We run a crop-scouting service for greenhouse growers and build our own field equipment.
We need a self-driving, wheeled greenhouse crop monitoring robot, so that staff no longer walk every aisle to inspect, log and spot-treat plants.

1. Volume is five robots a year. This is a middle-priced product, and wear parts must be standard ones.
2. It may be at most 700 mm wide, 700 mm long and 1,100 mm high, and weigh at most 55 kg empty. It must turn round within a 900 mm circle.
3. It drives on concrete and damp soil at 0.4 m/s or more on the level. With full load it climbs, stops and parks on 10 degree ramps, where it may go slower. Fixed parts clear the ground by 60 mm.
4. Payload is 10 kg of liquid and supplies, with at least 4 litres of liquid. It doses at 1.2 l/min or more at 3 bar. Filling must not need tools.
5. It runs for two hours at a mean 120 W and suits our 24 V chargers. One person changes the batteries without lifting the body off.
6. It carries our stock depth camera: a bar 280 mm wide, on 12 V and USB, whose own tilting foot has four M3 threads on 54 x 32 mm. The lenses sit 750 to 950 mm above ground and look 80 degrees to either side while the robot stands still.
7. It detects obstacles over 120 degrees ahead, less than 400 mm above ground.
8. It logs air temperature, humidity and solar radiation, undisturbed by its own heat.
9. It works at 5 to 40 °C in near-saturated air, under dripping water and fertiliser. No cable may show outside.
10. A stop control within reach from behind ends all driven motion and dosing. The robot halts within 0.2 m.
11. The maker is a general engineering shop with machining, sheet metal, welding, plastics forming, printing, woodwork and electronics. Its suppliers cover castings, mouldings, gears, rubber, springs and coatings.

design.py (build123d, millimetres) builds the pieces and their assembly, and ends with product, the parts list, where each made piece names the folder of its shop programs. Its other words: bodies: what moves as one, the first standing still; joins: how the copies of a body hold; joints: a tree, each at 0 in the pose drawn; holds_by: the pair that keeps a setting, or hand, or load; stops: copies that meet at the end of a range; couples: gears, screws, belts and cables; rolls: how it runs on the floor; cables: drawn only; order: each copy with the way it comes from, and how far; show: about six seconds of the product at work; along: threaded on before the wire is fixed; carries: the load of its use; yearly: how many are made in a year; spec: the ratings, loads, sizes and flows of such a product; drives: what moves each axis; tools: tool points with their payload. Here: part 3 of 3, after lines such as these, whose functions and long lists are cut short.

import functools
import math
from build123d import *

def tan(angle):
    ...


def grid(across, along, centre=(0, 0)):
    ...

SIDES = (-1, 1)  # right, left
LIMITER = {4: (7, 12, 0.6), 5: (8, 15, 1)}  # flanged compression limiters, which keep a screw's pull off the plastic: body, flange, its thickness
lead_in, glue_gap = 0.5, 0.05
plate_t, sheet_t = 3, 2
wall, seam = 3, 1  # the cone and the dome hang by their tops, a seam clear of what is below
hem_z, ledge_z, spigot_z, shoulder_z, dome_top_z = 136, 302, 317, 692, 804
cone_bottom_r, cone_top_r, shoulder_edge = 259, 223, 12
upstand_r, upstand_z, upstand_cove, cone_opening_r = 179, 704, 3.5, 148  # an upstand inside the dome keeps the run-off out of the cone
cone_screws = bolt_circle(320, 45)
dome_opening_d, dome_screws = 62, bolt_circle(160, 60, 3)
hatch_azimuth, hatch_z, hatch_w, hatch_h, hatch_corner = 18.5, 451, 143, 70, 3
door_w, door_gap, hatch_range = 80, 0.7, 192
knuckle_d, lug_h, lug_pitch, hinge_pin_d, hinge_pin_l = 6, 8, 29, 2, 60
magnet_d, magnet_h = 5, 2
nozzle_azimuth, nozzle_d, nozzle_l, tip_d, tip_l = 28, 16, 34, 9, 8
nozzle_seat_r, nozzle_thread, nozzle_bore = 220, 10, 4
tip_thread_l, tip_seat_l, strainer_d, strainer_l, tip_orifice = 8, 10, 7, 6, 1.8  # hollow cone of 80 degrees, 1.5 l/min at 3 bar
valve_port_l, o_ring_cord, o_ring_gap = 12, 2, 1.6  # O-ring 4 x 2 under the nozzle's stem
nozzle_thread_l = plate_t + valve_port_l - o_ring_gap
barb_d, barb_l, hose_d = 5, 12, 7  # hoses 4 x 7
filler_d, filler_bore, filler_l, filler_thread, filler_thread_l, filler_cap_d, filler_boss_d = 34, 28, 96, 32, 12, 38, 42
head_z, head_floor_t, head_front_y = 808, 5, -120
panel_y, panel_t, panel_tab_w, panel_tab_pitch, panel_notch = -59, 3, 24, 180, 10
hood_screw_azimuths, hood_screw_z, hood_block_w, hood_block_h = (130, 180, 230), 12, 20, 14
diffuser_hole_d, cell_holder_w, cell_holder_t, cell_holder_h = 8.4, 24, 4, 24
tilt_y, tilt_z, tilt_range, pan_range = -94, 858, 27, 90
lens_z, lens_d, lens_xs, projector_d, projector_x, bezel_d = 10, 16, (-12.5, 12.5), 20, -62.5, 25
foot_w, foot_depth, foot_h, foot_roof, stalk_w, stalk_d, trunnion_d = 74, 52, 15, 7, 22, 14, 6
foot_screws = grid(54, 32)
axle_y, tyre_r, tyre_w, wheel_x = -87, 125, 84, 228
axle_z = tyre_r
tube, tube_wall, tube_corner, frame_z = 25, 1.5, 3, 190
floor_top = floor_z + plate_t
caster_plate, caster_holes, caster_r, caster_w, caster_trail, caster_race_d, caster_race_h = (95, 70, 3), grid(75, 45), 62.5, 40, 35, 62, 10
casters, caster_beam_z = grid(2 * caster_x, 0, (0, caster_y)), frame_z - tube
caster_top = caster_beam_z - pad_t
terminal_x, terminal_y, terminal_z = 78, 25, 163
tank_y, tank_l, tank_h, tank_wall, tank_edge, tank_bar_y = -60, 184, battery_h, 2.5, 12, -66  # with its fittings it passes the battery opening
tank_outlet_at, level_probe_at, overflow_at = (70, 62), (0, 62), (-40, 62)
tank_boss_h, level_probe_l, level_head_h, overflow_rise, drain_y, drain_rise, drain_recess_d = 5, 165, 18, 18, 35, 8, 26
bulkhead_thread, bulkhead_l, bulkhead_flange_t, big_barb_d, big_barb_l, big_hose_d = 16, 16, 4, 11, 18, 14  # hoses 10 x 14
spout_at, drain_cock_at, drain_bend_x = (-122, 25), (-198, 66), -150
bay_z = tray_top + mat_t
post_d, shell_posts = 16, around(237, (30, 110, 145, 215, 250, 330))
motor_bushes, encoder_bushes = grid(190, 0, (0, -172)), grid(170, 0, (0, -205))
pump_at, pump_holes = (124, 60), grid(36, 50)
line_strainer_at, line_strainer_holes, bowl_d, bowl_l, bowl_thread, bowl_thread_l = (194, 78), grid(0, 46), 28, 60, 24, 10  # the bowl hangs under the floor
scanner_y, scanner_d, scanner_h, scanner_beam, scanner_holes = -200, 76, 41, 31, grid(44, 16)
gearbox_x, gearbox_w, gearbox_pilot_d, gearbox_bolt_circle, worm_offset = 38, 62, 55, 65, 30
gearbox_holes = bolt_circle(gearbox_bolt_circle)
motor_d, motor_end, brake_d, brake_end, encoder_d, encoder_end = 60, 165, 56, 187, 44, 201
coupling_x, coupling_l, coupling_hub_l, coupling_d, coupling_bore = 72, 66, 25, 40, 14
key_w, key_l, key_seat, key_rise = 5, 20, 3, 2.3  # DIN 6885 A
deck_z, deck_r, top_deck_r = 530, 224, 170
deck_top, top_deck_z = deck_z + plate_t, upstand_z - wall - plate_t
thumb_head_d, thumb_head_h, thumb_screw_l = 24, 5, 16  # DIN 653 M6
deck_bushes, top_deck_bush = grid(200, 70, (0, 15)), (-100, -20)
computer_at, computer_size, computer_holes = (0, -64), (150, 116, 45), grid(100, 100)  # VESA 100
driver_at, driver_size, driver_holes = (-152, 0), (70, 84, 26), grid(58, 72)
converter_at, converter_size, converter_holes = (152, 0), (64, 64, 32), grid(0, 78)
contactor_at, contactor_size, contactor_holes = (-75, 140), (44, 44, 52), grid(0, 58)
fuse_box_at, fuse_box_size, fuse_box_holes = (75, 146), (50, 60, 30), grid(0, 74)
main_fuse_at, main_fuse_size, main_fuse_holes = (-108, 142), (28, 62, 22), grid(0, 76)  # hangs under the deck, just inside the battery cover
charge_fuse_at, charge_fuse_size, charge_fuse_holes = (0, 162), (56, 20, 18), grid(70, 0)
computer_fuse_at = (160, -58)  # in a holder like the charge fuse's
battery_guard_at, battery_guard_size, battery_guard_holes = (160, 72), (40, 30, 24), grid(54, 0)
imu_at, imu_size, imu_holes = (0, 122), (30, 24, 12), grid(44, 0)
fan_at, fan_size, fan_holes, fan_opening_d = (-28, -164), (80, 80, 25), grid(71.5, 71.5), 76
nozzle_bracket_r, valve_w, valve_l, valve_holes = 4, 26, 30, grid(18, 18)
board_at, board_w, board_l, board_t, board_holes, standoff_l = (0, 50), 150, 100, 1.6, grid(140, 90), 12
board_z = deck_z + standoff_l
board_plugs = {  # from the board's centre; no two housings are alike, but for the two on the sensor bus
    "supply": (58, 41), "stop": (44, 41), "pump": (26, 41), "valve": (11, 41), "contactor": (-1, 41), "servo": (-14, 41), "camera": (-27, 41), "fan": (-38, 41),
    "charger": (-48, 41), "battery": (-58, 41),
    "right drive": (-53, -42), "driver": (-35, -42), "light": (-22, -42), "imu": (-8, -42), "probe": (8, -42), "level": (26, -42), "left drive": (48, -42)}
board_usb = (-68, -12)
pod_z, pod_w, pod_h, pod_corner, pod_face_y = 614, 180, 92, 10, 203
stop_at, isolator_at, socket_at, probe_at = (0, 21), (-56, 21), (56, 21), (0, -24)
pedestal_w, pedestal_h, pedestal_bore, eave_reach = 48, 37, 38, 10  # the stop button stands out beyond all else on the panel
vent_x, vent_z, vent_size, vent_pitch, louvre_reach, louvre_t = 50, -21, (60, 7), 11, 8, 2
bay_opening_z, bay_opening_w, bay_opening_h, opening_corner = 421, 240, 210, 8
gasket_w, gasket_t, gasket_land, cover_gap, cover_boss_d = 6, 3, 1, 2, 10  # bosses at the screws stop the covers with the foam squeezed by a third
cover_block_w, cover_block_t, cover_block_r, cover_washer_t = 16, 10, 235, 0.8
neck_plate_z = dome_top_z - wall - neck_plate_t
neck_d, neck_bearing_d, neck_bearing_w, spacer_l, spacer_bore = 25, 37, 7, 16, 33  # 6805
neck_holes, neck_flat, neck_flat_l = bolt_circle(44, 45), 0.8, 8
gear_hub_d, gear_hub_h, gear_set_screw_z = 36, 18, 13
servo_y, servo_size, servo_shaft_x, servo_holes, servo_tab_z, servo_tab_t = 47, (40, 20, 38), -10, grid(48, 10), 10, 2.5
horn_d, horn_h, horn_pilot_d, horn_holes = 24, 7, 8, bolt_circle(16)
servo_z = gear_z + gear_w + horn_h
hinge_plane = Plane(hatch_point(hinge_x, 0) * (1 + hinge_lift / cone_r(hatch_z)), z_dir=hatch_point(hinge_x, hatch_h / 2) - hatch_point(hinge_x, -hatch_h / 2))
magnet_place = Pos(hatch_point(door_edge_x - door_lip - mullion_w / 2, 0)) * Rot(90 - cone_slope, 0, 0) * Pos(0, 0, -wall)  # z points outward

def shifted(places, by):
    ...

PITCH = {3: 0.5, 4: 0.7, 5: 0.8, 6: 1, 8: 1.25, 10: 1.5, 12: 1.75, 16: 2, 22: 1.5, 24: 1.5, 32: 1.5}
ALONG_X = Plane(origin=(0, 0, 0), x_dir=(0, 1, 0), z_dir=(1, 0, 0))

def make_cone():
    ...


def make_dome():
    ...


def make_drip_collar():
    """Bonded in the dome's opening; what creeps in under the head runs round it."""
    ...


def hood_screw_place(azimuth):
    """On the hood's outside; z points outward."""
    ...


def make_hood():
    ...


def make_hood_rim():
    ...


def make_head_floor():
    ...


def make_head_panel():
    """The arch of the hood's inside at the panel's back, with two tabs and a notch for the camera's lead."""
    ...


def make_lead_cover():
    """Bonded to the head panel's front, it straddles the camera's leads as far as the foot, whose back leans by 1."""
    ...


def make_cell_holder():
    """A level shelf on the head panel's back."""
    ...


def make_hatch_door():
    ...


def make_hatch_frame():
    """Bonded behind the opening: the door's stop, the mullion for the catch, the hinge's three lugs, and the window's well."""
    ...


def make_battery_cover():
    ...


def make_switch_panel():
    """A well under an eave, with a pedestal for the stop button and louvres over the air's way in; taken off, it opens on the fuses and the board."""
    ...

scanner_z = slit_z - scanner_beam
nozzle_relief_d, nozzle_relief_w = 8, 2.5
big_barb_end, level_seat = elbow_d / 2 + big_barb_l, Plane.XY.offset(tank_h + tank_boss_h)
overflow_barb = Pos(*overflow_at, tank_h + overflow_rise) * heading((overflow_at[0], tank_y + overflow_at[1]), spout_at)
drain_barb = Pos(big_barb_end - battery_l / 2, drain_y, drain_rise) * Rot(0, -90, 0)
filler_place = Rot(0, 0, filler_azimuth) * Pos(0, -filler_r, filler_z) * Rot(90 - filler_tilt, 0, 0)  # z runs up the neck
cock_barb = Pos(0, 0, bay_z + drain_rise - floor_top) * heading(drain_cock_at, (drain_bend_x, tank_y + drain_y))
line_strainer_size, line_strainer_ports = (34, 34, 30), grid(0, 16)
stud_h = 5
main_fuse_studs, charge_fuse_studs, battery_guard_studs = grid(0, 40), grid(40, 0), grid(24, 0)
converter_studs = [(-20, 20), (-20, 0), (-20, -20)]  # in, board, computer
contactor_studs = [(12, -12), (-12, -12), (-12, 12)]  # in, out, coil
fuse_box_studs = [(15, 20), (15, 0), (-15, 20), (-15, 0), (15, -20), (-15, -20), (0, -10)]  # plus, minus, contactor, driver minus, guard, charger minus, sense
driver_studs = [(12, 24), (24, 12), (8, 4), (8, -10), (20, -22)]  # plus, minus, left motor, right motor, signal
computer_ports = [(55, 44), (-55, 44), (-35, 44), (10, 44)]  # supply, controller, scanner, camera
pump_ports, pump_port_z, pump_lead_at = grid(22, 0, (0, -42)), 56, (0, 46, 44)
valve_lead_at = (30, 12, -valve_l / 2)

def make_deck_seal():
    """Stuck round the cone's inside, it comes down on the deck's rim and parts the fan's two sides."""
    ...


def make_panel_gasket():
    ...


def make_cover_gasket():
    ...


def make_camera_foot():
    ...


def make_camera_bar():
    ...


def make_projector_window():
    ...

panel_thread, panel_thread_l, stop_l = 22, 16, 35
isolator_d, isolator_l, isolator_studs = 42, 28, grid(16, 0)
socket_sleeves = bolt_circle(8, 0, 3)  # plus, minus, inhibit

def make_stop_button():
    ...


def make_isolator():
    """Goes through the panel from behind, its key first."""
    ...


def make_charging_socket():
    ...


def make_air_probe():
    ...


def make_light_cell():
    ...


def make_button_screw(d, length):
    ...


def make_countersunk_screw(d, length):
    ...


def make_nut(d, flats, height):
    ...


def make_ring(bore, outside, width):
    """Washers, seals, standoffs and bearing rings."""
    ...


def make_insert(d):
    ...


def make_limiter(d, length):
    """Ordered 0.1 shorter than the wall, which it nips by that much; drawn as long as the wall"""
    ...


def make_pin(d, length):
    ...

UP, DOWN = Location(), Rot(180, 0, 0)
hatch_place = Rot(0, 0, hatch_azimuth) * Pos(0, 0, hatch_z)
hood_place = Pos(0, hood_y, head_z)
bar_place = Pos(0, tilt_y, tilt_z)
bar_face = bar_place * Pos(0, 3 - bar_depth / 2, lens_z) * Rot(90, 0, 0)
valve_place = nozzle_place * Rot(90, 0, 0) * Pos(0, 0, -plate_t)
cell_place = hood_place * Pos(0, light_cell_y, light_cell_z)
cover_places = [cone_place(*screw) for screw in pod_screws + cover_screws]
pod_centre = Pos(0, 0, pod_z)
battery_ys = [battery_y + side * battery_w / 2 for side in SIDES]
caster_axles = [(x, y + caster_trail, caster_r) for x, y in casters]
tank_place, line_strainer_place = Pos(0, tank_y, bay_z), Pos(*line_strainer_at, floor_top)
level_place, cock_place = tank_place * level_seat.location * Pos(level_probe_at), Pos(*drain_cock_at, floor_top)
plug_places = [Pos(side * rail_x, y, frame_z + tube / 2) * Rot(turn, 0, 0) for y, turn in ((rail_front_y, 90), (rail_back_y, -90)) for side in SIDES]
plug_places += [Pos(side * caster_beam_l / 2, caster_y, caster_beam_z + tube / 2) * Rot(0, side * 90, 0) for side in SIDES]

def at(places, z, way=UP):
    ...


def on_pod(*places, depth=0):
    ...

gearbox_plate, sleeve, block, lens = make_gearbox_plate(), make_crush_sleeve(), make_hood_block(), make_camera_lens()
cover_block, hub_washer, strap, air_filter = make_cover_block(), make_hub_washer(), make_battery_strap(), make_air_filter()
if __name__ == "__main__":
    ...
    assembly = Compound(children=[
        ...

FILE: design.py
        *[place * make_limiter(5, wall) for place in at(shell_posts, spigot_z) + at(cone_screws, upstand_z)],  # Shell sleeve
        *[place * make_button_screw(5, 16) for place in at(shell_posts, spigot_z + LIMITER[5][2])],  # Skirt screw
        Location() * make_cone(),  # Cone-1
        *[place * make_button_screw(5, 16) for place in at(cone_screws, upstand_z + LIMITER[5][2])],  # Cone screw
        Location() * make_deck_seal(),  # Deck seal-1
        hatch_place * make_hatch_frame(),  # Hatch frame-1
        hatch_place * make_hatch_door(),  # Hatch door-1
        hatch_place * hinge_plane.location * Pos(0, 0, -hinge_pin_l / 2) * make_pin(hinge_pin_d, hinge_pin_l),  # Hinge pin-1
        *[hatch_place * magnet_place * Pos(0, 0, z) * make_pin(magnet_d, magnet_h) for z in (-magnet_h - 0.05, 0.05)],  # Magnet
        *[place * Pos(0, 0, -wall - glue_gap) * cover_block for place in cover_places],  # Cover block
        *[place * Pos(0, 0, -wall - 0.2) * make_insert(4) for place in cover_places],  # Cover insert
        *[place * Pos(0, 0, wall + cover_gap) * make_ring(4.3, 9, cover_washer_t) for place in cover_places],  # Cover washer
        *[place * Pos(0, 0, wall + cover_gap + cover_washer_t) * make_button_screw(4, 16) for place in cover_places],  # Cover screw
        Pos(0, 0, bay_opening_z) * make_battery_cover(),  # Battery cover-1
        Pos(0, 0, bay_opening_z) * make_cover_gasket(),  # Cover gasket-1
        pod_centre * make_switch_panel(),  # Switch panel-1
        pod_centre * make_panel_gasket(),  # Panel gasket-1
        on_pod(stop_at, depth=-pedestal_h)[0] * make_stop_button(),  # Stop button-1
        on_pod(isolator_at, depth=wall)[0] * make_isolator(),  # Isolator-1
        on_pod(socket_at)[0] * make_charging_socket(),  # Charging socket-1
        *[place * make_nut(panel_thread, 27, 4) for place in on_pod(stop_at, depth=wall + 4 - pedestal_h) + on_pod(socket_at, depth=wall + 4) + on_pod(isolator_at)],  # Panel nut
        on_pod(probe_at)[0] * make_air_probe(),  # Air probe-1
        on_pod(probe_at, depth=wall)[0] * DOWN * make_nut(12, 18, 6),  # Probe nut-1
        *[place * DOWN * air_filter for place in on_pod(*grid(2 * vent_x, 0, (0, vent_z)), depth=wall)],  # Air filter
        Location() * make_dome(),  # Dome-1
        Pos(0, 0, dome_top_z) * make_drip_collar(),  # Drip collar-1
        *[place * make_limiter(4, wall) for place in at(dome_screws, dome_top_z)],  # Dome sleeve
        *[place * make_button_screw(4, 8) for place in at(dome_screws, dome_top_z + LIMITER[4][2])],  # Dome screw
        Pos(0, 0, head_z) * make_head_floor(),  # Head floor-1
        *[place * make_limiter(4, head_floor_t) for place in at(neck_holes, head_z + head_floor_t)],  # Head sleeve
        *[place * make_button_screw(4, 10) for place in at(neck_holes, head_z + head_floor_t + LIMITER[4][2])],  # Neck screw
        *[hood_place * Rot(0, 0, azimuth) * block for azimuth in hood_screw_azimuths],  # Hood block
        *[hood_place * hood_screw_place(azimuth) * Pos(0, 0, -wall - 0.2) * make_insert(3) for azimuth in hood_screw_azimuths],  # Hood insert
        hood_place * make_hood(),  # Hood-1
        Pos(0, head_front_y + 2 * panel_t, head_z) * Rot(90, 0, 0) * make_hood_rim(),  # Hood rim-1
        Pos(0, panel_y + panel_t, head_z) * Rot(90, 0, 0) * make_head_panel(),  # Head panel-1
        Pos(0, panel_y, head_z + head_floor_t + 0.2) * make_lead_cover(),  # Lead cover-1
        cell_place * make_cell_holder(),  # Cell holder-1
        cell_place * make_light_cell(),  # Radiation cell-1
        cell_place * Pos(0, 0, -cell_holder_t) * DOWN * make_nut(8, 13, 4),  # Cell nut-1
        *[hood_place * hood_screw_place(azimuth) * make_countersunk_screw(3, 8) for azimuth in hood_screw_azimuths],  # Hood screw
        Pos(0, tilt_y, head_z + head_floor_t) * make_camera_foot(),  # Camera foot-1
        *[place * make_countersunk_screw(3, 12) for place in at(shifted(foot_screws, (0, tilt_y)), head_z, DOWN)],  # Camera screw
        bar_place * make_camera_bar(),  # Camera bar-1
        *[bar_face * Pos(x, 0, 0) * lens for x in lens_xs],  # Camera lens
        bar_face * Pos(projector_x, 0, 0) * make_projector_window(),  # Projector window-1
    ])


# Harness


def run(diameter, finish, *corners, head_corners=0):
    """A cable through its corners, each rounded to over three diameters. The first head_corners of them turn with the head."""
    points = [Vector(c) for c in corners]
    ways = [(b - a).normalized() for a, b in zip(points, points[1:])]
    through = [(0, points[0], ways[0])]
    for k, (corner, before, after) in enumerate(zip(points[1:], ways, ways[1:]), 1):
        reach = 3.5 * diameter * tan(before.get_angle(after) / 2)
        through += [(k, corner - before * reach, before), (k, corner + after * reach, after)]
    through.append((len(ways), points[-1], ways[-1]))
    return {"d": diameter, "finish": finish, "through": [["head" if k < head_corners else "chassis", list(p), list(w)] for k, p, w in through]}


def arch(start, *steps):
    """Corners from a terminal: a number is a new height, a pair a new place at that height, a triple a terminal."""
    corners = [tuple(start)]
    for step in steps:
        x, y, z = corners[-1]
        corners += [(x, y, step)] if not isinstance(step, tuple) else [(*step[:2], z), step] if len(step) == 3 else [(*step, z)]
    return corners


def studs(centre, size, places):
    return [(x, y, deck_top + size[2] + stud_h) for x, y in shifted(places, centre)]


def pod_back(place, depth):
    return (place[0], pod_face_y - depth, pod_z + place[1])


RED, BLACK, GREY, HOSE = "red plastic", "black rubber", "grey plastic", "white plastic"
socket = {name: (x + board_at[0], y + board_at[1], board_z + board_t) for name, (x, y) in {**board_plugs, "usb": board_usb}.items()}
cell = [[(side * terminal_x, y + turn * terminal_y, bay_z + terminal_z) for side in SIDES] for y, turn in zip(battery_ys, SIDES)]
fuse_out, fuse_in = [(x, y, deck_z - main_fuse_size[2] - stud_h) for x, y in shifted(main_fuse_studs, main_fuse_at)]
box_plus, box_minus, box_contactor, box_driver, box_guard, box_charger, box_sense = studs(fuse_box_at, fuse_box_size, fuse_box_studs)
charge_out, charge_in = studs(charge_fuse_at, charge_fuse_size, charge_fuse_studs)
computer_fuse_out, computer_fuse_in = studs(computer_fuse_at, charge_fuse_size, charge_fuse_studs)
guard_out, guard_in = studs(battery_guard_at, battery_guard_size, battery_guard_studs)
contactor_in, contactor_out, contactor_coil = studs(contactor_at, contactor_size, contactor_studs)
converter_in, converter_board, converter_computer = studs(converter_at, converter_size, converter_studs)
driver_plus, driver_minus, driver_left, driver_right, driver_signal = studs(driver_at, driver_size, driver_studs)
computer_supply, computer_board, computer_scanner, computer_camera = studs(computer_at, computer_size, computer_ports)
pump_in, pump_out = [(x, y, floor_top + pump_port_z) for x, y in shifted(pump_ports, pump_at)]
strainer_in, strainer_out = [(x, y, floor_top + line_strainer_size[2] + barb_l) for x, y in shifted(line_strainer_ports, line_strainer_at)]
front_right, front_left, back_right, back_left = deck_bushes
motor_z, motor_lead_y, encoder_lead_y = axle_z + worm_offset, axle_y - motor_end + 12, axle_y - (brake_end + encoder_end) / 2
isolator_in, isolator_out = [pod_back(p, wall + isolator_l + stud_h) for p in shifted(isolator_studs, isolator_at)]
socket_plus, socket_minus, socket_inhibit = [pod_back(p, panel_thread_l + 8) for p in shifted(socket_sleeves, socket_at)]
camera_lead_y = tilt_y + foot_depth / 2


def through_bush(centre, dx, dy):
    return (centre[0] + dx, centre[1] + dy)


def motor_lead(k):
    x, y = motor_bushes[k]
    return [(SIDES[k] * (gearbox_x + motor_d / 2), motor_lead_y, motor_z), (x, motor_lead_y, motor_z)], (x, y, motor_z)


def encoder_lead(k):
    return (SIDES[k] * gearbox_x, encoder_lead_y, motor_z + encoder_d / 2), frame_z + 5, encoder_bushes[k]


def valve_point(x, y, z):
    return tuple((valve_place * Pos(x, y, z)).position)

def barb_end(place):
    return tuple((place * Pos(0, 0, big_barb_end)).position)


def copies(name, *numbers):
    """Two numbers are the first and the last."""
    return [f"{name}-{k}" for k in (range(numbers[0], numbers[1] + 1) if len(numbers) == 2 else numbers)]


def put(names, way=None, travel=60):
    names = [names] if isinstance(names, str) else names
    return {"put": names, **({"from": list(way), "travel": travel} if way else {})}


def led(name, *moves):
    """A piece that leaves its place by several straight moves."""
    return {"put": [name], "path": [list(move) for move in moves]}


def group(name, *steps):
    return {"group": name, "steps": list(steps)}


def made(folder, material, finish, **more):
    return {"folder": folder, "material": material, "finish": finish, **more}


def unit(name, grams, finish, material="ABS", **more):
    return {"bought": name, "grams": grams, "finish": finish, "material": material, **more}


def threads(size, places, start, end, male=False, plane=Plane.XY):
    ends = [[list(plane.from_local_coords((x, y, z))) for z in (start, end)] for x, y in places]
    return [{"male": male, "d": size, "pitch": PITCH[size], "from": a, "to": b} for a, b in ends]


def direction(place, local=(0, 0, 1)):
    return tuple(Plane(place).from_local_coords(local) - place.position)


def against(way):
    return tuple(-v for v in way)


ABOVE, BELOW, BEHIND, AHEAD, CENTRE = (0, 0, 1), (0, 0, -1), (0, 1, 0), (0, -1, 0), [(0, 0)]
STEEL, SHEET, BAR, WHITE, BRIGHT, DARK = "mild steel S235", "aluminium 5052-H32", "aluminium 6061-T6", "#f2f3f4 plastic", "aluminium", "#202124 paint"
A2 = {"material": "stainless steel 304", "finish": "stainless steel"}
GEARMOTOR = "worm gearmotor size 030, 24 V DC 100 W 3000 rpm, 60:1, with spring-applied brake 0.15 N m (12 V 5 W), freewheel release, magnetic encoder and plug-in output shaft"
COUPLING = "jaw coupling 19/24, bores 14 with keyways, 17 N m rated, 34 N m peak"
CASTER = "swivel castor 125 x 40 with rubber wheel and sealed races, 157 high, plate 95 x 70"
GASKET = "self-adhesive closed-pore EPDM foam strip 6 x 3"
LINE_STRAINER = "bowl strainer for a panel, 50 mesh, barbs 5, self-closing when the bowl is off"
WHEEL = "pneumatic wheel 4.10/3.50-4 on a steel rim, 4 holes on 70"
CAMERA = "depth camera bar 12 V 12 W with USB, with a geared tilt motor in its foot"
SERVO = "metal-geared servo, standard size, 12 V 3 A, 2.9 N m, 180 deg, with disc horn"


def wheel_parts(k):
    """What turns with wheel k."""
    pairs = [f"{name}-{n}" for name in ("Coupling hub", "Coupling screw", "Wheel bearing inner ring") for n in (k, k + 2)]
    singles = [f"{name}-{k}" for name in ("Gearmotor shaft", "Coupling spider", "Wheel shaft", "Wheel hub", "Hub washer", "Hub screw", "Rim", "Tyre")]
    return singles + pairs + copies("Key", k, k + 2, k + 4) + copies("Wheel screw", 4 * k - 3, 4 * k)


def wheel_bearing(n):
    return [f"Wheel bearing inner ring-{n}", f"Wheel bearing outer ring-{n}"]


def drive_steps(k):
    out, inward, first, last = (SIDES[k - 1], 0, 0), (-SIDES[k - 1], 0, 0), 4 * k - 3, 4 * k
    return [
        group(f"shaft {k}", put(f"Wheel shaft-{k}"), put(wheel_bearing(k), inward, 70), put(wheel_bearing(k + 2), out, 90), put(f"Key-{k + 4}", BELOW, 20)),
        group(f"cap {k}", put(f"Bearing cap-{k}"), put(f"Shaft seal-{k}", out, 20)),
        group(f"cartridge {k}", put(f"Bearing housing-{k}"), put(f"@shaft {k}", out, 100), put(f"@cap {k}", out, 80), put(copies("Cap screw", first, last), out, 30),
              put(f"Inner shaft seal-{k}", inward, 40), put(f"Key-{k + 2}", BELOW, 20)),
        group(f"motor {k}", put([f"Gearmotor-{k}", f"Gearmotor shaft-{k}"]), put(f"Key-{k}", BELOW, 20)),
        group(f"drive {k}", put(f"Drive bracket-{k}"), put(copies("Housing nut", first, last), inward, 12),
              put(f"Gearbox plate-{k}", BELOW, 20), put(f"Gusset-{2 * k - 1}", AHEAD, 20), put(f"Gusset-{2 * k}", BEHIND, 20),
              put(f"@motor {k}", inward, 60), put(copies("Gearbox screw", first, last), out, 110),
              put(f"Coupling hub-{k}", out, 100), put(f"Coupling spider-{k}", out, 80), put(f"Coupling hub-{k + 2}", out, 80),
              put(f"@cartridge {k}", out, 60),
              put(copies("Housing screw", first, last), out, 60), put([f"Coupling screw-{k}", f"Coupling screw-{k + 2}"], BELOW, 40),
              put(f"Wheel hub-{k}", out, 80), put(f"Hub washer-{k}", out, 30), put(f"Hub screw-{k}", out, 30)),
    ]


def wheel_steps(k):
    out = (SIDES[k - 1], 0, 0)
    return [put(f"Coupling guard-{k}", BELOW), put(copies("Guard screw", 4 * k - 3, 4 * k - 2), AHEAD, 20), put(copies("Guard screw", 4 * k - 1, 4 * k), BEHIND, 20),
            put([f"Rim-{k}", f"Tyre-{k}"], out, 100), put(copies("Wheel screw", 4 * k - 3, 4 * k), out, 60)]


def bay_steps(k, tray, mat):
    """Tray k with its posts and side pads, and its bar with the top pads."""
    first = 6 * k - 5
    return [group(f"tray {k}", put(tray), put(mat, ABOVE), put(copies("Foam pad", first, first + 1), ABOVE)),
            *[group(f"post {2 * k - 1 + n}", put(f"Bay post-{2 * k - 1 + n}"), put(f"Foam pad-{first + 2 + n}", (-side, 0, 0), 10)) for n, side in enumerate(SIDES)],
            group(f"bar {k}", put(f"Hold-down bar-{k}"), put(copies("Foam pad", first + 4, first + 5), BELOW, 10))]


filler_out, cover_ways = direction(filler_place), [direction(place) for place in cover_places]
hatch_out, valve_out = direction(hatch_place, (0, -1, 0)), direction(valve_place)
hatch_in, valve_in, magnet_out = against(hatch_out), against(valve_out), direction(hatch_place * magnet_place)
battery_lift = spigot_z + 4 - bay_z
hinge_place = hatch_place * hinge_plane.location
hood_screw_ways = [direction(hood_screw_place(azimuth)) for azimuth in hood_screw_azimuths]
foam_carriers = [name for k, tray in ((1, "Tank tray-1"), (2, "Tray-1")) for name in [tray] * 2 + copies("Bay post", 2 * k - 1, 2 * k) + [f"Hold-down bar-{k}"] * 2]
caster_names, cover_count = ("right caster", "left caster"), len(cover_places)

product = {
    "name": "Greenhouse crop monitoring robot",
    "yearly": 5,
    "pieces": {
        "Skirt": made("skirt", "ASA", WHITE),
        "Cone": made("cone", "ASA", WHITE, inside="black paint"),
        "Dome": made("dome", "ASA", WHITE),
        "Hood": made("hood", "ASA", WHITE),
        "Hood rim": made("hood_rim", "PA12", WHITE),
        "Drip collar": made("drip_collar", "PA12", WHITE),
        "Head floor": made("head_floor", "ASA", WHITE),
        "Head panel": made("head_panel", "ASA", WHITE),
        "Hood block": made("hood_block", "PA12", WHITE),
        "Lead cover": made("lead_cover", "PA12", WHITE),
        "Hatch door": made("hatch_door", "PA12", WHITE),
        "Hatch frame": made("hatch_frame", "PA12", "black plastic"),
        "Switch panel": made("switch_panel", "PA12", WHITE),
        "Battery cover": made("battery_cover", "PA12", WHITE),
        "Cover block": made("cover_block", "PA12", WHITE),
        "Cell holder": made("cell_holder", "PA12", WHITE),
        "Nozzle": made("nozzle", "acetal (POM)", WHITE, threads=threads(nozzle_thread, CENTRE, -nozzle_relief_w, -nozzle_thread_l, True) + threads(nozzle_thread, CENTRE, nozzle_l, nozzle_l - tip_seat_l)),
        "Side rail": made("side_rail", STEEL, DARK),
        "Cross member": made("cross_member", STEEL, DARK),
        "Crush sleeve": made("crush_sleeve", STEEL, DARK),
        "Caster pad": made("caster_pad", STEEL, DARK),
        "Caster beam": made("caster_beam", STEEL, DARK),
        "Drive bracket": made("drive_bracket", STEEL, DARK),
        "Gearbox plate": made("gearbox_plate", STEEL, DARK),
        "Gusset": made("gusset", STEEL, DARK),
        "Coupling guard": made("coupling_guard", SHEET, "black anodised aluminium"),
        "Floor plate": made("floor_plate", SHEET, BRIGHT),
        "Deck": made("deck", SHEET, BRIGHT),
        "Top deck": made("top_deck", SHEET, BRIGHT),
        "Tray": made("tray", SHEET, BRIGHT),
        "Tank tray": made("tank_tray", SHEET, BRIGHT),
        "Tank mat": made("tank_mat", "rubber EPDM", "black rubber"),
        "Tray mat": made("tray_mat", "rubber EPDM", "black rubber"),
        "Hold-down bar": made("hold_down_bar", SHEET, "black anodised aluminium"),
        "Bay post": made("bay_post", "aluminium 6063-T6", "black anodised aluminium"),
        "Scanner bridge": made("scanner_bridge", SHEET, "black anodised aluminium"),
        "Nozzle bracket": made("nozzle_bracket", SHEET, "black anodised aluminium"),
        "Lower upright": made("lower_upright", "aluminium 6063-T6", "black anodised aluminium"),
        "Upper upright": made("upper_upright", "aluminium 6063-T6", "black anodised aluminium"),
        "Shell post": made("shell_post", BAR, BRIGHT),
        "Mast post": made("mast_post", BAR, BRIGHT),
        "Bearing housing": made("bearing_housing", BAR, BRIGHT),
        "Bearing cap": made("bearing_cap", BAR, BRIGHT),
        "Wheel shaft": made("wheel_shaft", "steel C45", "zinc steel"),
        "Wheel hub": made("wheel_hub", "steel C45", "zinc steel"),
        "Neck plate": made("neck_plate", SHEET, BRIGHT),
        "Neck housing": made("neck_housing", BAR, BRIGHT),
        "Neck spacer": made("neck_spacer", BAR, BRIGHT),
        "Neck": made("neck", BAR, "black anodised aluminium"),
        "Gear ring": made("gear_ring", BAR, BRIGHT),
        "Servo mount": made("servo_mount", "PA12", "black plastic"),
        "Controller board": made("controller_board", "FR4", "green plastic"),
        "Tyre": unit(WHEEL, 850, "black rubber", "rubber NR"),
        "Rim": unit(WHEEL, 600, "#d8d8d4 paint", "steel DC01"),
        "Gearmotor": unit(GEARMOTOR, 2850, DARK, "aluminium A380", threads=[t for side in SIDES for t in threads(6, gearbox_holes, side * gearbox_w / 2, side * (gearbox_w / 2 - 12), plane=ALONG_X)]),
        "Gearmotor shaft": unit(GEARMOTOR, 200, "steel", "steel C45"),
        "Coupling hub": unit(COUPLING, 85, BRIGHT, BAR, threads=threads(5, [(0, coupling_hub_l / 2)], coupling_d / 2, coupling_bore / 2 + key_rise, plane=ALONG_X)),
        "Coupling spider": unit(COUPLING, 10, "red plastic", "TPU"),
        "Key": unit("parallel key DIN 6885 A 5 x 5 x 20", 4, "steel", "steel C45"),
        "Hub washer": unit("countersunk shaft-end washer 28 x 4 for M6", 17, "zinc steel", STEEL),
        "Shaft seal": unit("shaft seal DIN 3760 A 28 x 38 x 7", 7, "black rubber", "rubber NBR"),
        "Inner shaft seal": unit("shaft seal, form A, 17 x 35 x 5", 6, "black rubber", "rubber NBR"),
        "Caster plate": unit(CASTER, 280, "zinc steel", "steel DC01"),
        "Caster fork": unit(CASTER, 400, "zinc steel", "steel DC01"),
        "Caster wheel": unit(CASTER, 480, "black rubber", "rubber NR"),
        "Battery": unit("sealed lead-acid battery 12 V 18 Ah, 181 x 77 x 167", 5600, "black plastic"),
        "Battery strap": unit("lifting strap of webbing 20 wide, with a buckle and a hand loop", 12, "black plastic", "fabric"),
        "Hold-down screw": unit("flat knurled thumb screw DIN 653 M6 x 16", 20, "stainless steel", "stainless steel 303", threads=threads(6, CENTRE, 0, -thumb_screw_l, True)),
        "Tank": unit("tank 5 l with a slanted filler socket M32, a dip tube, an overflow elbow and a drain spigot", 470, "black plastic", "HDPE",
                     threads=threads(12, [level_probe_at], 0, -12, plane=level_seat) + threads(filler_thread, CENTRE, 0, -filler_bore, plane=Plane(tank_place.inverse() * filler_place))),
        "Filler neck": unit("screw-in filler neck M32, bore 28, with its seal and a drip ring", 30, "black plastic", "PP",
                            threads=threads(filler_thread, CENTRE, 0, -filler_thread_l, True) + threads(filler_thread, CENTRE, filler_l, filler_l - filler_thread_l - 2, True)),
        "Filler cap": unit("screw cap M32 with a sealing liner", 8, "black plastic", "PP", threads=threads(filler_thread, CENTRE, 0, -filler_thread_l)),
        "Line strainer": unit(LINE_STRAINER, 35, "black plastic", "PP", threads=threads(bowl_thread, CENTRE, 0, bowl_thread_l + 2)),
        "Strainer bowl": unit(LINE_STRAINER, 22, "black plastic", "PP", threads=threads(bowl_thread, CENTRE, 0, bowl_thread_l, True)),
        "Level probe": unit("capacitive level probe 5 V 0.05 W, output 0.5 to 4.5 V, M12", 40, "black plastic", "PP", threads=threads(12, CENTRE, 0, -10, True)),
        "Overflow spout": unit("bulkhead spout M16, barb 11", 10, "black plastic", "PP", threads=threads(bulkhead_thread, CENTRE, 0, -bulkhead_l, True)),
        "Drain cock": unit("bulkhead drain cock M16, barb 11", 20, "black plastic", "PP", threads=threads(bulkhead_thread, CENTRE, 0, -bulkhead_l, True)),
        "Spray tip": unit("hollow-cone spray tip 80 deg, 1.5 l/min at 3 bar, with swirl core and 50-mesh strainer, M10", 3, WHITE, "acetal (POM)", threads=threads(nozzle_thread, CENTRE, 0, -tip_thread_l, True)),
        "Pump": unit("diaphragm pump 12 V 18 W, 1.5 l/min, with a bypass at 3 bar", 280, "black plastic", "PP"),
        "Dosing valve": unit("solenoid valve 12 V 4 W, normally shut, outlet M10", 110, "black plastic", "PP", threads=threads(nozzle_thread, CENTRE, 0, 1 - valve_port_l) + threads(3, valve_holes, 0, -8)),
        "O-ring": {"bought": "ORING 4x2", "material": "rubber FKM"},
        "Foam pad": unit("self-adhesive EPDM foam pad 60 x 20 x 6", 1, "black rubber", "foam"),
        "Deck seal": unit("self-adhesive soft EPDM foam strip 18 x 10, 4 kPa at a quarter of its height", 35, "black rubber", "foam"),
        "Panel gasket": unit(GASKET, 2, "black rubber", "foam"),
        "Cover gasket": unit(GASKET, 3, "black rubber", "foam"),
        "Shell sleeve": unit("flanged compression limiter for M5, 8 x 3, flange 15", 1.8, "stainless steel", "stainless steel 304"),
        "Dome sleeve": unit("flanged compression limiter for M4, 7 x 3, flange 12", 1, "stainless steel", "stainless steel 304"),
        "Head sleeve": unit("flanged compression limiter for M4, 7 x 5, flange 12, knurled", 1.4, "stainless steel", "stainless steel 304"),
        "Air filter": unit("open-cell air filter mat 68 x 36 x 5, with a self-adhesive border", 1, "black rubber", "foam"),
        "Charge fuse": unit("fuse holder with 7.5 A fuse, 32 V", 25, "black plastic", "PA6-GF30 V0"),
        "Computer fuse": unit("fuse holder with 4 A fuse, 32 V", 25, "black plastic", "PA6-GF30 V0"),
        "Battery guard": unit("low-voltage disconnect 24 V 20 A, off under 22 V", 70, "black plastic", "PA6-GF30 V0"),
        "Main fuse": unit("fuse holder with 40 A fuse and a cover over its studs, 32 V", 50, "black plastic", "PA6-GF30 V0"),
        "Fuse box": unit("blade fuse box 32 V 60 A with minus bus; fuses 30 A, 10 A, 1 A", 110, "black plastic", "PA6-GF30 V0"),
        "Contactor": unit("DC contactor 50 A with mirror contact, coil 12 V 3 W", 190, "black plastic", "PBT-GF30 V0"),
        "Converter": unit("DC converter 24 V to 12 V 15 A, potted", 300, BRIGHT, "aluminium A380"),
        "Motor driver": unit("two-channel motor driver 24 V, 2 x 20 A, serial input", 140, "black anodised aluminium", "aluminium 6063-T6"),
        "Computer": unit("fanless computer 12 V 25 W with wireless link, VESA 100", 900, "black anodised aluminium", "aluminium 6063-T6", threads=threads(4, computer_holes, 0, 9)),
        "Inertial unit": unit("inertial unit 5 V 0.1 W, I2C", 20, "blue plastic"),
        "Fan": unit("fan 80 x 25, 12 V 2 W, with finger guards", 85, "black plastic", "PBT-GF30"),
        "Laser scanner": unit("laser scanner 5 V 2.5 W, USB, 6 m, IP65", 190, "black plastic", threads=threads(3, scanner_holes, 0, 8)),
        "Camera foot": unit(CAMERA, 130, "#141416 plastic", threads=threads(3, foot_screws, 0, 8)),
        "Camera bar": unit(CAMERA, 420, "#141416 plastic"),
        "Camera lens": unit(CAMERA, 1, "#34343e plastic", "PC"),
        "Projector window": unit(CAMERA, 1, "#78aec4 plastic", "PC"),
        "Pan servo": unit(SERVO, 65, "black plastic", BAR),
        "Servo horn": unit(SERVO, 7, BRIGHT, BAR, threads=threads(3, horn_holes, 0, horn_h - 2)),
        "Neck gear": unit("stock spur gear module 1, 48 teeth, stainless, with hub; bored 25, faced to 8 at the teeth and 18 in all, tapped M4", 125, "stainless steel", "stainless steel 303",
                          threads=threads(4, [(0, gear_set_screw_z)], gear_hub_d / 2, neck_d / 2, plane=ALONG_X)),
        "Servo gear": unit("stock spur gear module 1, 48 teeth, acetal; faced to 8 without its hub, bored and drilled for the servo's horn", 19, WHITE, "acetal (POM)"),
        "Stop button": unit("latching mushroom stop button 22 mm, head 40, normally closed, 24 V 10 A, IP65", 60, "red plastic", "PC", threads=threads(panel_thread, CENTRE, 0, -panel_thread_l, True)),
        "Isolator": unit("battery isolator switch with key, 48 V 50 A, IP65", 85, "black plastic", "PA6 V0", threads=threads(panel_thread, CENTRE, 0, panel_thread_l, True)),
        "Charging socket": unit("charging socket, 3 sleeves (plus, minus, drive inhibit), 50 V 10 A", 25, "black plastic", "PA6 V0", threads=threads(panel_thread, CENTRE, 0, -panel_thread_l, True)),
        "Panel nut": unit("panel nut M22 x 1.5", 2, "black plastic", "PA6", threads=threads(panel_thread, CENTRE, 0, 4)),
        "Air probe": unit("humidity and temperature probe 5 V 0.01 W in a louvred shield", 25, WHITE, "ASA", threads=threads(12, CENTRE, 0, -14, True)),
        "Radiation cell": unit("silicon pyranometer 0 to 1500 W/m2, two leads", 15, WHITE, BAR, threads=threads(8, CENTRE, 0, -12, True)),
        "Cable bush": unit("cable bush with a slit membrane, for a hole of 25", 2, "black plastic", "PA6"),
        "Tube plug": unit("ribbed plug for square tube 25 x 1.5", 4, "black plastic", "LDPE"),
        **{name: {"bought": size, **(A2 if size.startswith(("ISO7380", "ISO10642", "ISO4035", "ISO7089")) else {})} for size, names in {
            "BEARING 6203": ["Wheel bearing inner ring", "Wheel bearing outer ring"],  # 2RS, as are the neck's
            "BEARING 6805": ["Neck bearing inner ring", "Neck bearing outer ring"],
            "ISO4762 M3x12": ["Horn screw"],
            "ISO4762 M4x10": ["Floor screw", "Computer screw", "Deck screw", "Servo mount screw"],
            "ISO4762 M4x30": ["Fan screw"],
            "ISO4762 M5x12": ["Post screw"],
            "ISO4762 M6x12": ["Gearbox screw"],
            "ISO4762 M6x16": ["Upright screw", "Tray screw", "Top screw"],
            "ISO4762 M6x20": ["Housing screw"],
            "ISO4762 M6x35": ["Frame bolt"],
            "ISO4762 M6x40": ["Bracket bolt"],
            "ISO4762 M6x45": ["Upright bolt"],
            "ISO4762 M8x16": ["Wheel screw"],
            "ISO7380 M3x8": ["Scanner screw", "Board screw"],
            "ISO7380 M3x10": ["Valve screw"],
            "ISO7380 M4x6": ["Guard screw"],
            "ISO7380 M4x8": ["Dome screw"],
            "ISO7380 M4x10": ["Neck screw"],
            "ISO7380 M4x16": ["Cap screw", "Cover screw"],
            "ISO7380 M5x16": ["Skirt screw", "Cone screw"],
            "ISO7380 M8x12": ["Caster screw"],
            "ISO10642 M3x8": ["Hood screw"],
            "ISO10642 M3x12": ["Camera screw"],
            "ISO10642 M4x12": ["Neck housing screw"],
            "ISO10642 M5x16": ["Mast screw"],
            "ISO10642 M6x20": ["Hub screw"],
            "ISO4026 M4x6": ["Gear set screw"],
            "ISO4026 M5x10": ["Coupling screw"],
            "TAPPING 2.9x9.5": ["Servo screw"],
            "ISO4035 M8": ["Cell nut"],
            "ISO4035 M12": ["Probe nut"],
            "ISO4035 M16": ["Bulkhead nut"],
            "ISO7089 M4": ["Cover washer"],
            "CLINCH M4": ["Floor nut", "Deck nut"],
            "CLINCH M5": ["Cone nut"],
            "CLINCH M6": ["Frame nut", "Housing nut"],
            "INSERT M3x4": ["Hood insert"],
            "INSERT M4x6": ["Cover insert"],
            "STANDOFF M3x12": ["Standoff"],
            "ISO2338 2x60": ["Hinge pin"],
            "MAGNET 5x2": ["Magnet"],
        }.items() for name in names},
    },
    "bodies": {
        "chassis": ["Floor plate-1"],
        "right wheel": wheel_parts(1),
        "left wheel": wheel_parts(2),
        **{f"{name} {part}": [f"Caster {part}-{k}"] for k, name in enumerate(caster_names, 1) for part in ("fork", "wheel")},
        "head": ["Neck-1", "Neck gear-1", "Gear ring-1", "Gear set screw-1", "Lead cover-1", "Head floor-1", "Hood-1", "Hood rim-1", "Head panel-1", "Cell holder-1", "Radiation cell-1", "Cell nut-1", "Camera foot-1", *copies("Neck bearing inner ring", 1, 2),
                 *copies("Neck screw", 1, 4), *copies("Head sleeve", 1, 4), *copies("Hood block", 1, 3), *copies("Hood insert", 1, 3), *copies("Hood screw", 1, 3), *copies("Camera screw", 1, 4)],
        "servo output": ["Servo horn-1", "Servo gear-1", *copies("Horn screw", 1, 4)],
        "camera": ["Camera bar-1", "Projector window-1", *copies("Camera lens", 1, 2)],
        "hatch": ["Hatch door-1", "Magnet-2"],
    },
    # Screws that pass only metal go in with medium threadlocker, which is not listed as a join
    # None comes near the ASA, which it cracks: the screws of shells, head and covers have a dry nylon patch. Those of skirt, cone, dome and
    # head floor pull on steel sleeves; the cover screws take 0.5 N m, which is 14 MPa under their washers, and those of hood and camera 0.25.
    "joins": [
        *[[rail, member, "weld"] for rail in copies("Side rail", 1, 2) for member in copies("Cross member", 1, 3)],  # MIG, ground flush on top and below
        *[["Caster beam-1", name, "weld"] for name in copies("Side rail", 1, 2) + copies("Caster pad", 1, 2)],
        *[[f"Crush sleeve-{k + 1}", f"Cross member-{k // 4 + 1}", "weld"] for k in range(12)],
        *[[f"Crush sleeve-{k + 13}", f"Side rail-{k // 3 + 1}", "weld"] for k in range(6)],
        *[[f"Gearbox plate-{k}", f"Drive bracket-{k}", "weld"] for k in (1, 2)],
        *[[f"Gusset-{k + 1}", f"{name}-{k // 2 + 1}", "weld"] for k in range(4) for name in ("Drive bracket", "Gearbox plate")],
        # The plugs' ribs and the bushes' snap lips and membranes are not drawn
        *[[f"Tube plug-{k}", f"Side rail-{2 - k % 2}", "press"] for k in range(1, 5)],
        *[[name, "Caster beam-1", "press"] for name in copies("Tube plug", 5, 6)],
        *[[name, "Floor plate-1", "press"] for name in copies("Cable bush", 1, 4) + copies("Frame nut", 1, 14) + copies("Floor nut", 1, 10)],
        *[[name, "Deck-1", "press"] for name in copies("Cable bush", 5, 8) + copies("Deck nut", 1, 24) + copies("Standoff", 1, 4)],
        *[[name, "Nozzle bracket-1", "press"] for name in copies("Deck nut", 25, 26)],
        *[[name, "Top deck-1", "press"] for name in ["Cable bush-9", *copies("Cone nut", 1, 4)]],
        *[[f"Housing nut-{k + 1}", f"Drive bracket-{k // 4 + 1}", "press"] for k in range(8)],
        *[[f"Wheel bearing inner ring-{k}", f"Wheel shaft-{2 - k % 2}", "press"] for k in range(1, 5)],
        # The seals' oversize and the head sleeves' knurl are not drawn
        *[[f"{seal}-{k}", f"{seat}-{k}", "press"] for seal, seat in (("Shaft seal", "Bearing cap"), ("Inner shaft seal", "Bearing housing")) for k in (1, 2)],
        *[[name, "Head floor-1", "press"] for name in copies("Head sleeve", 1, 4)],
        # The knurled inserts are melted into their blocks
        *[[f"Hood insert-{k}", f"Hood block-{k}", "press"] for k in range(1, 4)],
        *[[f"Cover insert-{k}", f"Cover block-{k}", "press"] for k in range(1, cover_count + 1)],
        # Methacrylate adhesive
        *[[name, "Cone-1", "glue"] for name in ["Hatch frame-1", *copies("Cover block", 1, cover_count)]],
        *[[name, "Hatch frame-1", "glue"] for name in ("Hinge pin-1", "Magnet-1")],
        ["Magnet-2", "Hatch door-1", "glue"],
        *[[name, "Head panel-1", "glue"] for name in ("Hood-1", "Cell holder-1", "Lead cover-1")],
        *[[name, "Head floor-1", "glue"] for name in copies("Hood block", 1, 3)],
        ["Hood rim-1", "Hood-1", "glue"],
        # Silicone, which seals them
        ["Radiation cell-1", "Hood-1", "glue"],
        ["Drip collar-1", "Dome-1", "glue"],
        # Contact adhesive, and the pads' own
        ["Tank mat-1", "Tank tray-1", "glue"],
        ["Tray mat-1", "Tray-1", "glue"],
        *[[f"Foam pad-{k}", name, "glue"] for k, name in enumerate(foam_carriers, 1)],
        ["Deck seal-1", "Cone-1", "glue"],
        ["Cover gasket-1", "Battery cover-1", "glue"],
        *[[name, "Switch panel-1", "glue"] for name in ["Panel gasket-1", *copies("Air filter", 1, 2)]],
        *[[f"Battery strap-{k}", f"Battery-{k}", "tie"] for k in (1, 2)],
        *[[name, "Camera bar-1", "glue"] for name in ["Projector window-1", *copies("Camera lens", 1, 2)]],  # as the camera comes
    ],
    "joints": [
        {"name": "right wheel", "type": "hinge", "on": "chassis", "moves": "right wheel", "at": [-wheel_x, axle_y, axle_z], "axis": [1, 0, 0]},
        {"name": "left wheel", "type": "hinge", "on": "chassis", "moves": "left wheel", "at": [wheel_x, axle_y, axle_z], "axis": [1, 0, 0]},
        *[{"name": f"{name} swivel", "type": "hinge", "on": "chassis", "moves": f"{name} fork", "at": [*centre, caster_top - caster_race_h], "axis": [0, 0, 1]} for name, centre in zip(caster_names, casters)],
        *[{"name": f"{name} wheel", "type": "hinge", "on": f"{name} fork", "moves": f"{name} wheel", "at": axle, "axis": [1, 0, 0]} for name, axle in zip(caster_names, caster_axles)],
        {"name": "head pan", "type": "hinge", "on": "chassis", "moves": "head", "at": [0, 0, neck_plate_z], "axis": [0, 0, 1], "range": [-pan_range, pan_range]},
        {"name": "pan servo", "type": "hinge", "on": "chassis", "moves": "servo output", "at": [servo_shaft_x, servo_y, servo_z], "axis": [0, 0, 1]},
        {"name": "camera tilt", "type": "hinge", "on": "head", "moves": "camera", "at": [0, tilt_y, tilt_z], "axis": [1, 0, 0], "range": [-tilt_range, tilt_range]},
        {"name": "hatch", "type": "hinge", "on": "chassis", "moves": "hatch", "at": list(hinge_place.position), "axis": direction(hinge_place, (0, 0, -1)), "range": [0, hatch_range], "holds_by": ["Magnet-1", "Magnet-2"]},
    ],
    "stops": [{"joint": "hatch", "at": 0, "between": ["Hatch door-1", "Hatch frame-1"]}],
    "couples": [{"follows": "pan servo", "drive": "head pan", "ratio": -1, "between": ["Servo gear-1", "Neck gear-1"]}],
    "rolls": {"along": [0, -1, 0], "wheels": [["right wheel", "Tyre-1"], ["left wheel", "Tyre-2"], ["right caster wheel", "Caster wheel-1"], ["left caster wheel", "Caster wheel-2"]]},
    "drives": [
        # 0.32 N m x 60 x 0.55 of worm efficiency; 50 rpm gives 0.65 m/s. The controller ramps at 0.8 m/s2 to 0.5 m/s, or to 0.2 where the inertial unit
        # reads a slope of over 3 degrees.
        # With the freewheel knobs pulled it can be pushed.
        {"joint": "right wheel", "by": ["Gearmotor-1", "Gearmotor shaft-1"], "rated": 10, "peak": 22, "speed": 300, "brake": True},
        {"joint": "left wheel", "by": ["Gearmotor-2", "Gearmotor shaft-2"], "rated": 10, "peak": 22, "speed": 300, "brake": True},
        {"joint": "head pan", "by": ["Pan servo-1", "Servo horn-1"], "rated": 1, "peak": 2.7, "speed": 60},
        {"joint": "camera tilt", "by": ["Camera foot-1", "Camera bar-1"], "rated": 0.15, "peak": 0.3, "speed": 20},
    ],
    # The tank holds 5 kg; its bay is rated for 10 kg of supplies
    "tools": [{"on": "Tank-1", "at": [0, tank_y, bay_z + tank_h / 2], "payload_kg": 10}],
    "carries": [{"on": ["Tank tray-1"], "newtons": 100}],
    # Rails:
    #   24 V, 40 A: two batteries in series > main fuse > isolator > fuse box.
    #   Charge, 7.5 A: charging socket > charge fuse > the isolator's battery side, so that it charges with the key off and all else dead.
    #   24 V drive, 30 A: fuse box > contactor > motor driver > each gearmotor (6 A rated, 13 A peak; 6 mm2 and 2 x 2.5 mm2).
    #   12 V, 15 A: fuse box (10 A) > battery guard > converter > computer (2 A, its own fuse of 4 A, 2.5 mm2) and controller board (7.2 A peak,
    #     fused at 10; AWG 16 for 105 C, the thickest wire that its plug takes). A fuse of 1 A on the board feeds the fan and the 5 V regulator.
    #   12 V safe, 8 A: board > stop button (AWG 16) > board > a fuse for each branch, within the rating of its plug and lead: pan servo 3 A,
    #     camera with its tilt motor 1.6 A, and, each switched low by the board, contactor coil 1 A, both brakes 2 A, pump 3 A and valve 1 A.
    #   5 V, 0.15 A: the board's regulator > microcontroller, both encoders, inertial unit, air probe, level probe and the radiation cell's
    #     amplifier. The scanner takes 5 V from the computer's USB.
    # The stop button cuts all four drives at once, and the brakes' supply. The board's watchdog drops contactor and brakes, and so does the
    # charger's plug, which links the socket's third sleeve to minus. The contactor's mirror contact reports back in the coil's lead.
    # Whatever cuts the brakes' supply, they fall in at once.
    # Each brake's two cores run in its encoder's lead. The board commands the driver by a serial lead and talks to the computer by USB.
    # It reads the battery through the fuse box's 1 A fuse, and sends the robot home at 23.4 V; the battery guard cuts off at 22 V.
    # Air comes in round the air probe, through the switch panel's louvres and filters, crosses board and computer, and leaves by the fan
    # at the front, down through the sealed deck.
    # Liquid: filler neck > tank > line strainer > pump > valve > nozzle. The level probe sounds the buzzer at full and stops the pump at empty.
    # The tank breathes and overflows through the spout under the floor; it is rinsed through its neck, and drains by the cock.
    # Hose clips, terminal boots, the ties on the uprights, and the in-line plugs at the motors and behind the switch panel are not drawn
    "cables": [
        run(5, RED, *arch(cell[0][1], 412, cell[1][1])),
        run(5, RED, *arch(cell[0][0], 450, fuse_in)),
        run(5, RED, *arch(fuse_out, 480, through_bush(back_right, -3, 4), isolator_in[2], (isolator_in[0], 110)), isolator_in),
        run(5, RED, *arch(isolator_out, (isolator_out[0], 145), 676, box_plus)),
        run(5, BLACK, *arch(cell[1][0], 430, through_bush(back_right, 0, -5), 618, (10, 72), box_minus)),
        run(5, RED, *arch(box_contactor, 610, contactor_in)),
        run(5, RED, *arch(contactor_out, 610, (-140, 108), driver_plus)),
        run(5, BLACK, *arch(box_driver, 602, (-66, 106), (-84, 40), driver_minus)),
        run(3, RED, *arch(socket_plus, (socket_plus[0], 156), (charge_in[0] + 14, 150), charge_in)),
        run(3, RED, *arch(charge_out, 596, (-40, 140), (isolator_in[0] + 6, 146), isolator_in[2] - 4), isolator_in),
        run(3, BLACK, *arch(socket_minus, (socket_minus[0], 150), box_charger)),
        run(3, GREY, *arch(socket_inhibit, (socket_inhibit[0], 134), 664, socket["charger"])),
        run(3, RED, *arch(box_sense, 585, socket["battery"])),
        run(6, BLACK, *motor_lead(0)[0], *arch(motor_lead(0)[1], 462, through_bush(front_right, -4, -5), 596, driver_right)),
        run(6, BLACK, *motor_lead(1)[0], *arch(motor_lead(1)[1], 380, (102, -106), 478, through_bush(front_right, 4, 5), 606, driver_left)),
        run(5, GREY, *arch(*encoder_lead(0), 492, through_bush(front_left, -5, -4), 590, socket["right drive"])),
        run(5, GREY, *arch(*encoder_lead(1), 400, (114, -103), 494, through_bush(front_left, 4, -5), 600, socket["left drive"])),
        run(5, BLACK, *arch(box_guard, 590, guard_in)),
        run(5, BLACK, *arch(guard_out, 590, converter_in)),
        run(5, BLACK, *arch(converter_board, 596, socket["supply"])),
        run(5, BLACK, *arch(converter_computer, 592, computer_fuse_in)),
        run(4, BLACK, *arch(computer_fuse_out, 622, computer_supply)),
        run(5, GREY, *arch(pod_back(stop_at, stop_l - pedestal_h), (0, 140), socket["stop"])),
        run(4, GREY, *arch(contactor_coil, 650, socket["contactor"])),
        run(4, BLACK, *arch((*shifted([pump_lead_at[:2]], pump_at)[0], floor_top + pump_lead_at[2]), 430, back_left, 572, socket["pump"])),
        run(3, BLACK, *arch(valve_point(*valve_lead_at), 510, (130, -34), through_bush(front_left, 4, 4), 566, socket["valve"])),
        run(3, GREY, *arch(tuple((level_place * Pos(0, 0, level_head_h)).position), 516, through_bush(front_left, -4, 5), 612, socket["level"])),
        run(3, GREY, *arch(driver_signal, 616, socket["driver"])),
        run(3, BLACK, *arch((fan_at[0] - 24, fan_at[1] + 36, deck_top + fan_size[2]), 626, socket["fan"])),
        run(3, GREY, *arch(*studs(imu_at, imu_size, CENTRE), 576, (-8, 100), socket["imu"])),
        run(3, GREY, *arch(pod_back(probe_at, 14), (0, 150), socket["probe"])),
        run(3, GREY, *arch(tuple((cell_place * Pos(0, 0, -12)).position), 880, (-3, 3), 724, through_bush(top_deck_bush, -4, 2), 668, socket["light"]), head_corners=3),
        run(3, BLACK, (0, servo_y + servo_size[1] / 2, neck_plate_z - 10), *arch((0, servo_y + 28, neck_plate_z - 10), 716, through_bush(top_deck_bush, 0, 7), 678, socket["servo"])),
        run(4, BLACK, *arch(computer_board, 604, socket["usb"])),
        run(4, BLACK, (-scanner_d / 2, scanner_y, scanner_z + 10), *arch((-62, scanner_y, scanner_z + 10), 506, through_bush(front_right, 5, -5), 636, computer_scanner)),
        run(4, BLACK, (0, camera_lead_y - 0.4, head_z + 11), *arch((0, -38, head_z + 11), 850, (0, -3), 722, through_bush(top_deck_bush, 0, -6), 660, computer_camera), head_corners=4),
        run(3, BLACK, (2, camera_lead_y - 0.7, head_z + 14), *arch((2, -43, head_z + 14), 858, (2, 3), 716, through_bush(top_deck_bush, 5, 1), 672, socket["camera"]), head_corners=4),
        run(hose_d, HOSE, *arch((tank_outlet_at[0], tank_y + tank_outlet_at[1], bay_z + tank_h + tank_boss_h + barb_l), 436, strainer_in)),
        run(hose_d, HOSE, *arch(strainer_out, 305, pump_in)),
        run(hose_d, HOSE, *arch(pump_out, hatch_z, (pump_out[0], -60)), valve_point(0, 0, -valve_l - 50), valve_point(0, 0, -valve_l - barb_l)),
        run(big_hose_d, BLACK, *arch(barb_end(tank_place * overflow_barb), (*spout_at, floor_top + bulkhead_flange_t + big_barb_l))),
        run(big_hose_d, BLACK, *arch(barb_end(tank_place * drain_barb), (drain_bend_x, tank_y + drain_y)), barb_end(cock_place * cock_barb)),
    ],
    # For service, with the batteries out: the tank, less its neck, bar and hoses, follows them through their opening. Cone, dome, head and mast
    # lift off as one once the switch panel and the nozzle are out, the head's leads unplugged, and the four top screws undone from that opening.
    "order": [
        group("frame", put(copies("Cross member", 1, 3)), put("Side rail-1", (-1, 0, 0)), put("Side rail-2", (1, 0, 0)), put(copies("Crush sleeve", 1, 18), ABOVE, 30),
              put("Caster beam-1", BELOW), put(copies("Caster pad", 1, 2), BELOW)),
        *bay_steps(1, "Tank tray-1", "Tank mat-1"), *bay_steps(2, "Tray-1", "Tray mat-1"),
        group("floor", put("Floor plate-1"), put(copies("Floor nut", 1, 10), BELOW, 10), put(copies("Frame nut", 1, 14) + copies("Cable bush", 1, 4), ABOVE, 15),
              put(["Overflow spout-1", "Drain cock-1"], ABOVE, 80), put(copies("Bulkhead nut", 1, 2), BELOW, 80),
              put(copies("Shell post", 1, 6), ABOVE, 20), put(copies("Post screw", 1, 6), BELOW, 20),
              *[put(f"@tray {k}", ABOVE, 40) for k in (1, 2)], *[put(f"@post {k}", ABOVE, 40) for k in range(1, 5)], put(copies("Tray screw", 1, 4), BELOW, 30)),
        *drive_steps(1), *drive_steps(2),
        group("tank", put("Tank-1"), put("Level probe-1", ABOVE, 220), put("Filler neck-1", filler_out, 30), put("Filler cap-1", filler_out, 30)),
        *[group(f"battery {k}", put(f"Battery-{k}"), put(f"Battery strap-{k}", way, 60)) for k, way in ((1, BEHIND), (2, AHEAD))],
        group("scanner", put("Scanner bridge-1"), put("Laser scanner-1", ABOVE, 20), put(copies("Scanner screw", 1, 4), BELOW, 20)),
        group("valve", put("Nozzle bracket-1"), put(copies("Deck nut", 25, 26), BELOW, 10), put("Dosing valve-1", valve_in, 40), put(["O-ring-1", *copies("Valve screw", 1, 2)], valve_out, 20)),
        group("deck", put("Deck-1"), put(copies("Deck nut", 1, 22), BELOW, 10), put(copies("Standoff", 1, 4), BELOW, 20), put(copies("Deck nut", 23, 24) + copies("Cable bush", 5, 8), ABOVE, 15),
              put(copies("Upper upright", 1, 4), ABOVE, 20), put(copies("Top screw", 1, 4), BELOW, 30),
              put(["Computer-1", "Motor driver-1", "Converter-1", "Contactor-1", "Fuse box-1", "Charge fuse-1", "Computer fuse-1", "Battery guard-1", "Inertial unit-1",
                   "Fan-1", "Controller board-1"], ABOVE, 180),
              put("Main fuse-1", BELOW, 30), put(copies("Computer screw", 1, 4) + copies("Deck screw", 21, 22), BELOW, 30), put("@valve", BELOW, 30),
              put(copies("Deck screw", 1, 20) + copies("Fan screw", 1, 4) + copies("Board screw", 1, 4), ABOVE)),

        group("pan", put("Neck housing-1"), put(["Neck bearing inner ring-1", "Neck bearing outer ring-1"], ABOVE, 40), put("Neck spacer-1", ABOVE, 40),
              put(["Neck bearing inner ring-2", "Neck bearing outer ring-2"], ABOVE, 20), put("Neck plate-1", ABOVE, 20), put(copies("Neck housing screw", 1, 4), ABOVE, 20),
              put("Neck-1", ABOVE, 80), put("Gear ring-1", BELOW, 40), put("Neck gear-1", BELOW, 40), put("Gear set screw-1", (1, 0, 0), 15), put("Servo mount-1", BELOW), put(copies("Servo mount screw", 1, 2), BELOW),
              put(["Pan servo-1", "Servo horn-1"], BELOW), put(copies("Servo screw", 1, 4), BELOW, 30), put("Servo gear-1", BELOW, 20), put(copies("Horn screw", 1, 4), BELOW, 20)),
        group("mast", put("Top deck-1"), put(copies("Cone nut", 1, 4), BELOW, 10), put(["Cable bush-9", *copies("Mast post", 1, 3)], ABOVE, 20), put(copies("Post screw", 7, 9), BELOW, 20),
              put("@pan", ABOVE, 80), put(copies("Mast screw", 1, 3), ABOVE, 30)),
        group("door", put("Hatch door-1"), put("Magnet-2", against(magnet_out), 10)),
        group("hatch", put("Hatch frame-1"), put("Magnet-1", magnet_out, 10), put("@door", magnet_out, 30), put("Hinge pin-1", direction(hinge_place), 80)),
        group("switches", put("Switch panel-1"), put("Panel gasket-1", AHEAD, 40), put(["Stop button-1", "Charging socket-1", "Air probe-1"], BEHIND), put("Isolator-1", AHEAD),
              put(["Panel nut-1", "Panel nut-2", "Probe nut-1"], AHEAD, 60), put("Panel nut-3", BEHIND, 40), put(copies("Air filter", 1, 2), AHEAD, 40)),
        *[group(f"block {k}", put(f"Cover block-{k}"), put(f"Cover insert-{k}", way, 10)) for k, way in enumerate(cover_ways, 1)],
        group("cone", put("Cone-1"), put("Deck seal-1", BELOW, 250), put("@hatch", hatch_in, 40), *[put(f"@block {k}", against(way), 20) for k, way in enumerate(cover_ways, 1)]),
        group("dome", put("Dome-1"), put("Drip collar-1", ABOVE, 20)),
        group("camera", put("Head floor-1"), put(copies("Hood block", 1, 3) + copies("Head sleeve", 1, 4), ABOVE, 20), put(["Camera foot-1", "Camera bar-1", "Projector window-1", *copies("Camera lens", 1, 2)], ABOVE, 30),
              put(copies("Camera screw", 1, 4), BELOW, 20), *[put(f"Hood insert-{k}", way, 15) for k, way in enumerate(hood_screw_ways, 1)]),
        group("cell", put("Cell holder-1"), put("Radiation cell-1", ABOVE, 20), put("Cell nut-1", BELOW, 30)),
        group("hood", put("Hood-1"), put("Head panel-1", AHEAD, 80), put("Lead cover-1", AHEAD, 60), put("Hood rim-1", AHEAD, 20), put("@cell", BELOW, 180)),
        group("cover", put("Battery cover-1"), put("Cover gasket-1", AHEAD, 20)),
        put("@frame"), *[put(f"Tube plug-{k}", direction(place), 20) for k, place in enumerate(plug_places, 1)], put("@floor", ABOVE, 80),
        *[led(f"@drive {k}", (0, 0, -20), (side * 260, 0, 0)) for k, side in enumerate(SIDES, 1)], put(copies("Bracket bolt", 1, 8) + copies("Frame bolt", 1, 6), BELOW, 130),
        put(copies("Lower upright", 1, 4), ABOVE, 30), put(copies("Upright bolt", 1, 4), BELOW, 130),
        *[put([f"Caster {part}-{k}" for part in ("plate", "fork", "wheel")], BELOW, 30) for k in (1, 2)], put(copies("Caster screw", 1, 8), BELOW, 30),
        *wheel_steps(1), *wheel_steps(2),
        put(["Pump-1", "Line strainer-1"], ABOVE, 320), put(copies("Floor screw", 1, 6), ABOVE), put("Strainer bowl-1", BELOW, 30),
        put("Skirt-1", ABOVE, 420), put(copies("Shell sleeve", 1, 6), ABOVE, 20), put(copies("Skirt screw", 1, 6), ABOVE, 30),
        put("@scanner", ABOVE, 320), put(copies("Floor screw", 7, 10), ABOVE, 200),
        put("@tank", ABOVE, 320), put("@bar 1", ABOVE, 120), put(copies("Hold-down screw", 1, 2), ABOVE, 30),
        put("@deck", ABOVE, 120), put(copies("Upright screw", 1, 4), ABOVE, 30),
        put("@mast", ABOVE, 30), put(copies("Upright screw", 5, 8), ABOVE, 30),
        put("@cone", ABOVE, 540), put(copies("Shell sleeve", 7, 10), ABOVE, 20), put(copies("Cone screw", 1, 4), ABOVE, 30),
        put("@dome", ABOVE, 150), put(copies("Dome sleeve", 1, 3), ABOVE, 20), put(copies("Dome screw", 1, 3), ABOVE, 20),
        put("@camera", ABOVE, 30), put(copies("Neck screw", 1, 4), ABOVE, 30), led("@hood", (0, 0, 8), (0, 6, 0), (0, 0, 100)),
        *[put(f"Hood screw-{k}", way, 20) for k, way in enumerate(hood_screw_ways, 1)],
        put("Nozzle-1", valve_out), put("Spray tip-1", valve_out, 20), put("@switches", BEHIND, 90),
        *[led(f"@battery {k}", (0, 0, battery_lift), (0, cone_bottom_r, 0)) for k in (1, 2)],
        led("@bar 2", (0, 0, 40), (0, cone_bottom_r, 0)), put(copies("Hold-down screw", 3, 4), ABOVE, 20),
        put("@cover", BEHIND, 80), *[put(f"Cover {part}-{k}", way, 20) for k, way in enumerate(cover_ways, 1) for part in ("washer", "screw")],
    ],
    "show": [
        {"move": {"roll": 450}, "seconds": 1.8},
        {"move": {"head pan": 65, "camera tilt": 22}, "seconds": 1.2},
        {"move": {"head pan": -65, "camera tilt": -15}, "seconds": 1.8},
        {"move": {"head pan": 0, "camera tilt": 0, "roll": 700}, "seconds": 1.2},
        {"move": {"hatch": 95}, "seconds": 0.8},
    ],
    "spec": {"grams": 45000, "size": [628, 617, 978], "volts": 24, "watts": 120, "run_hours": 2,
             "flows": [{"of": "water", "bar": 3, "in": valve_point(0, 0, -valve_l - 10), "out": valve_point(0, 0, plate_t + nozzle_l + tip_l - 1.5), "bore": 1.2}]},
}
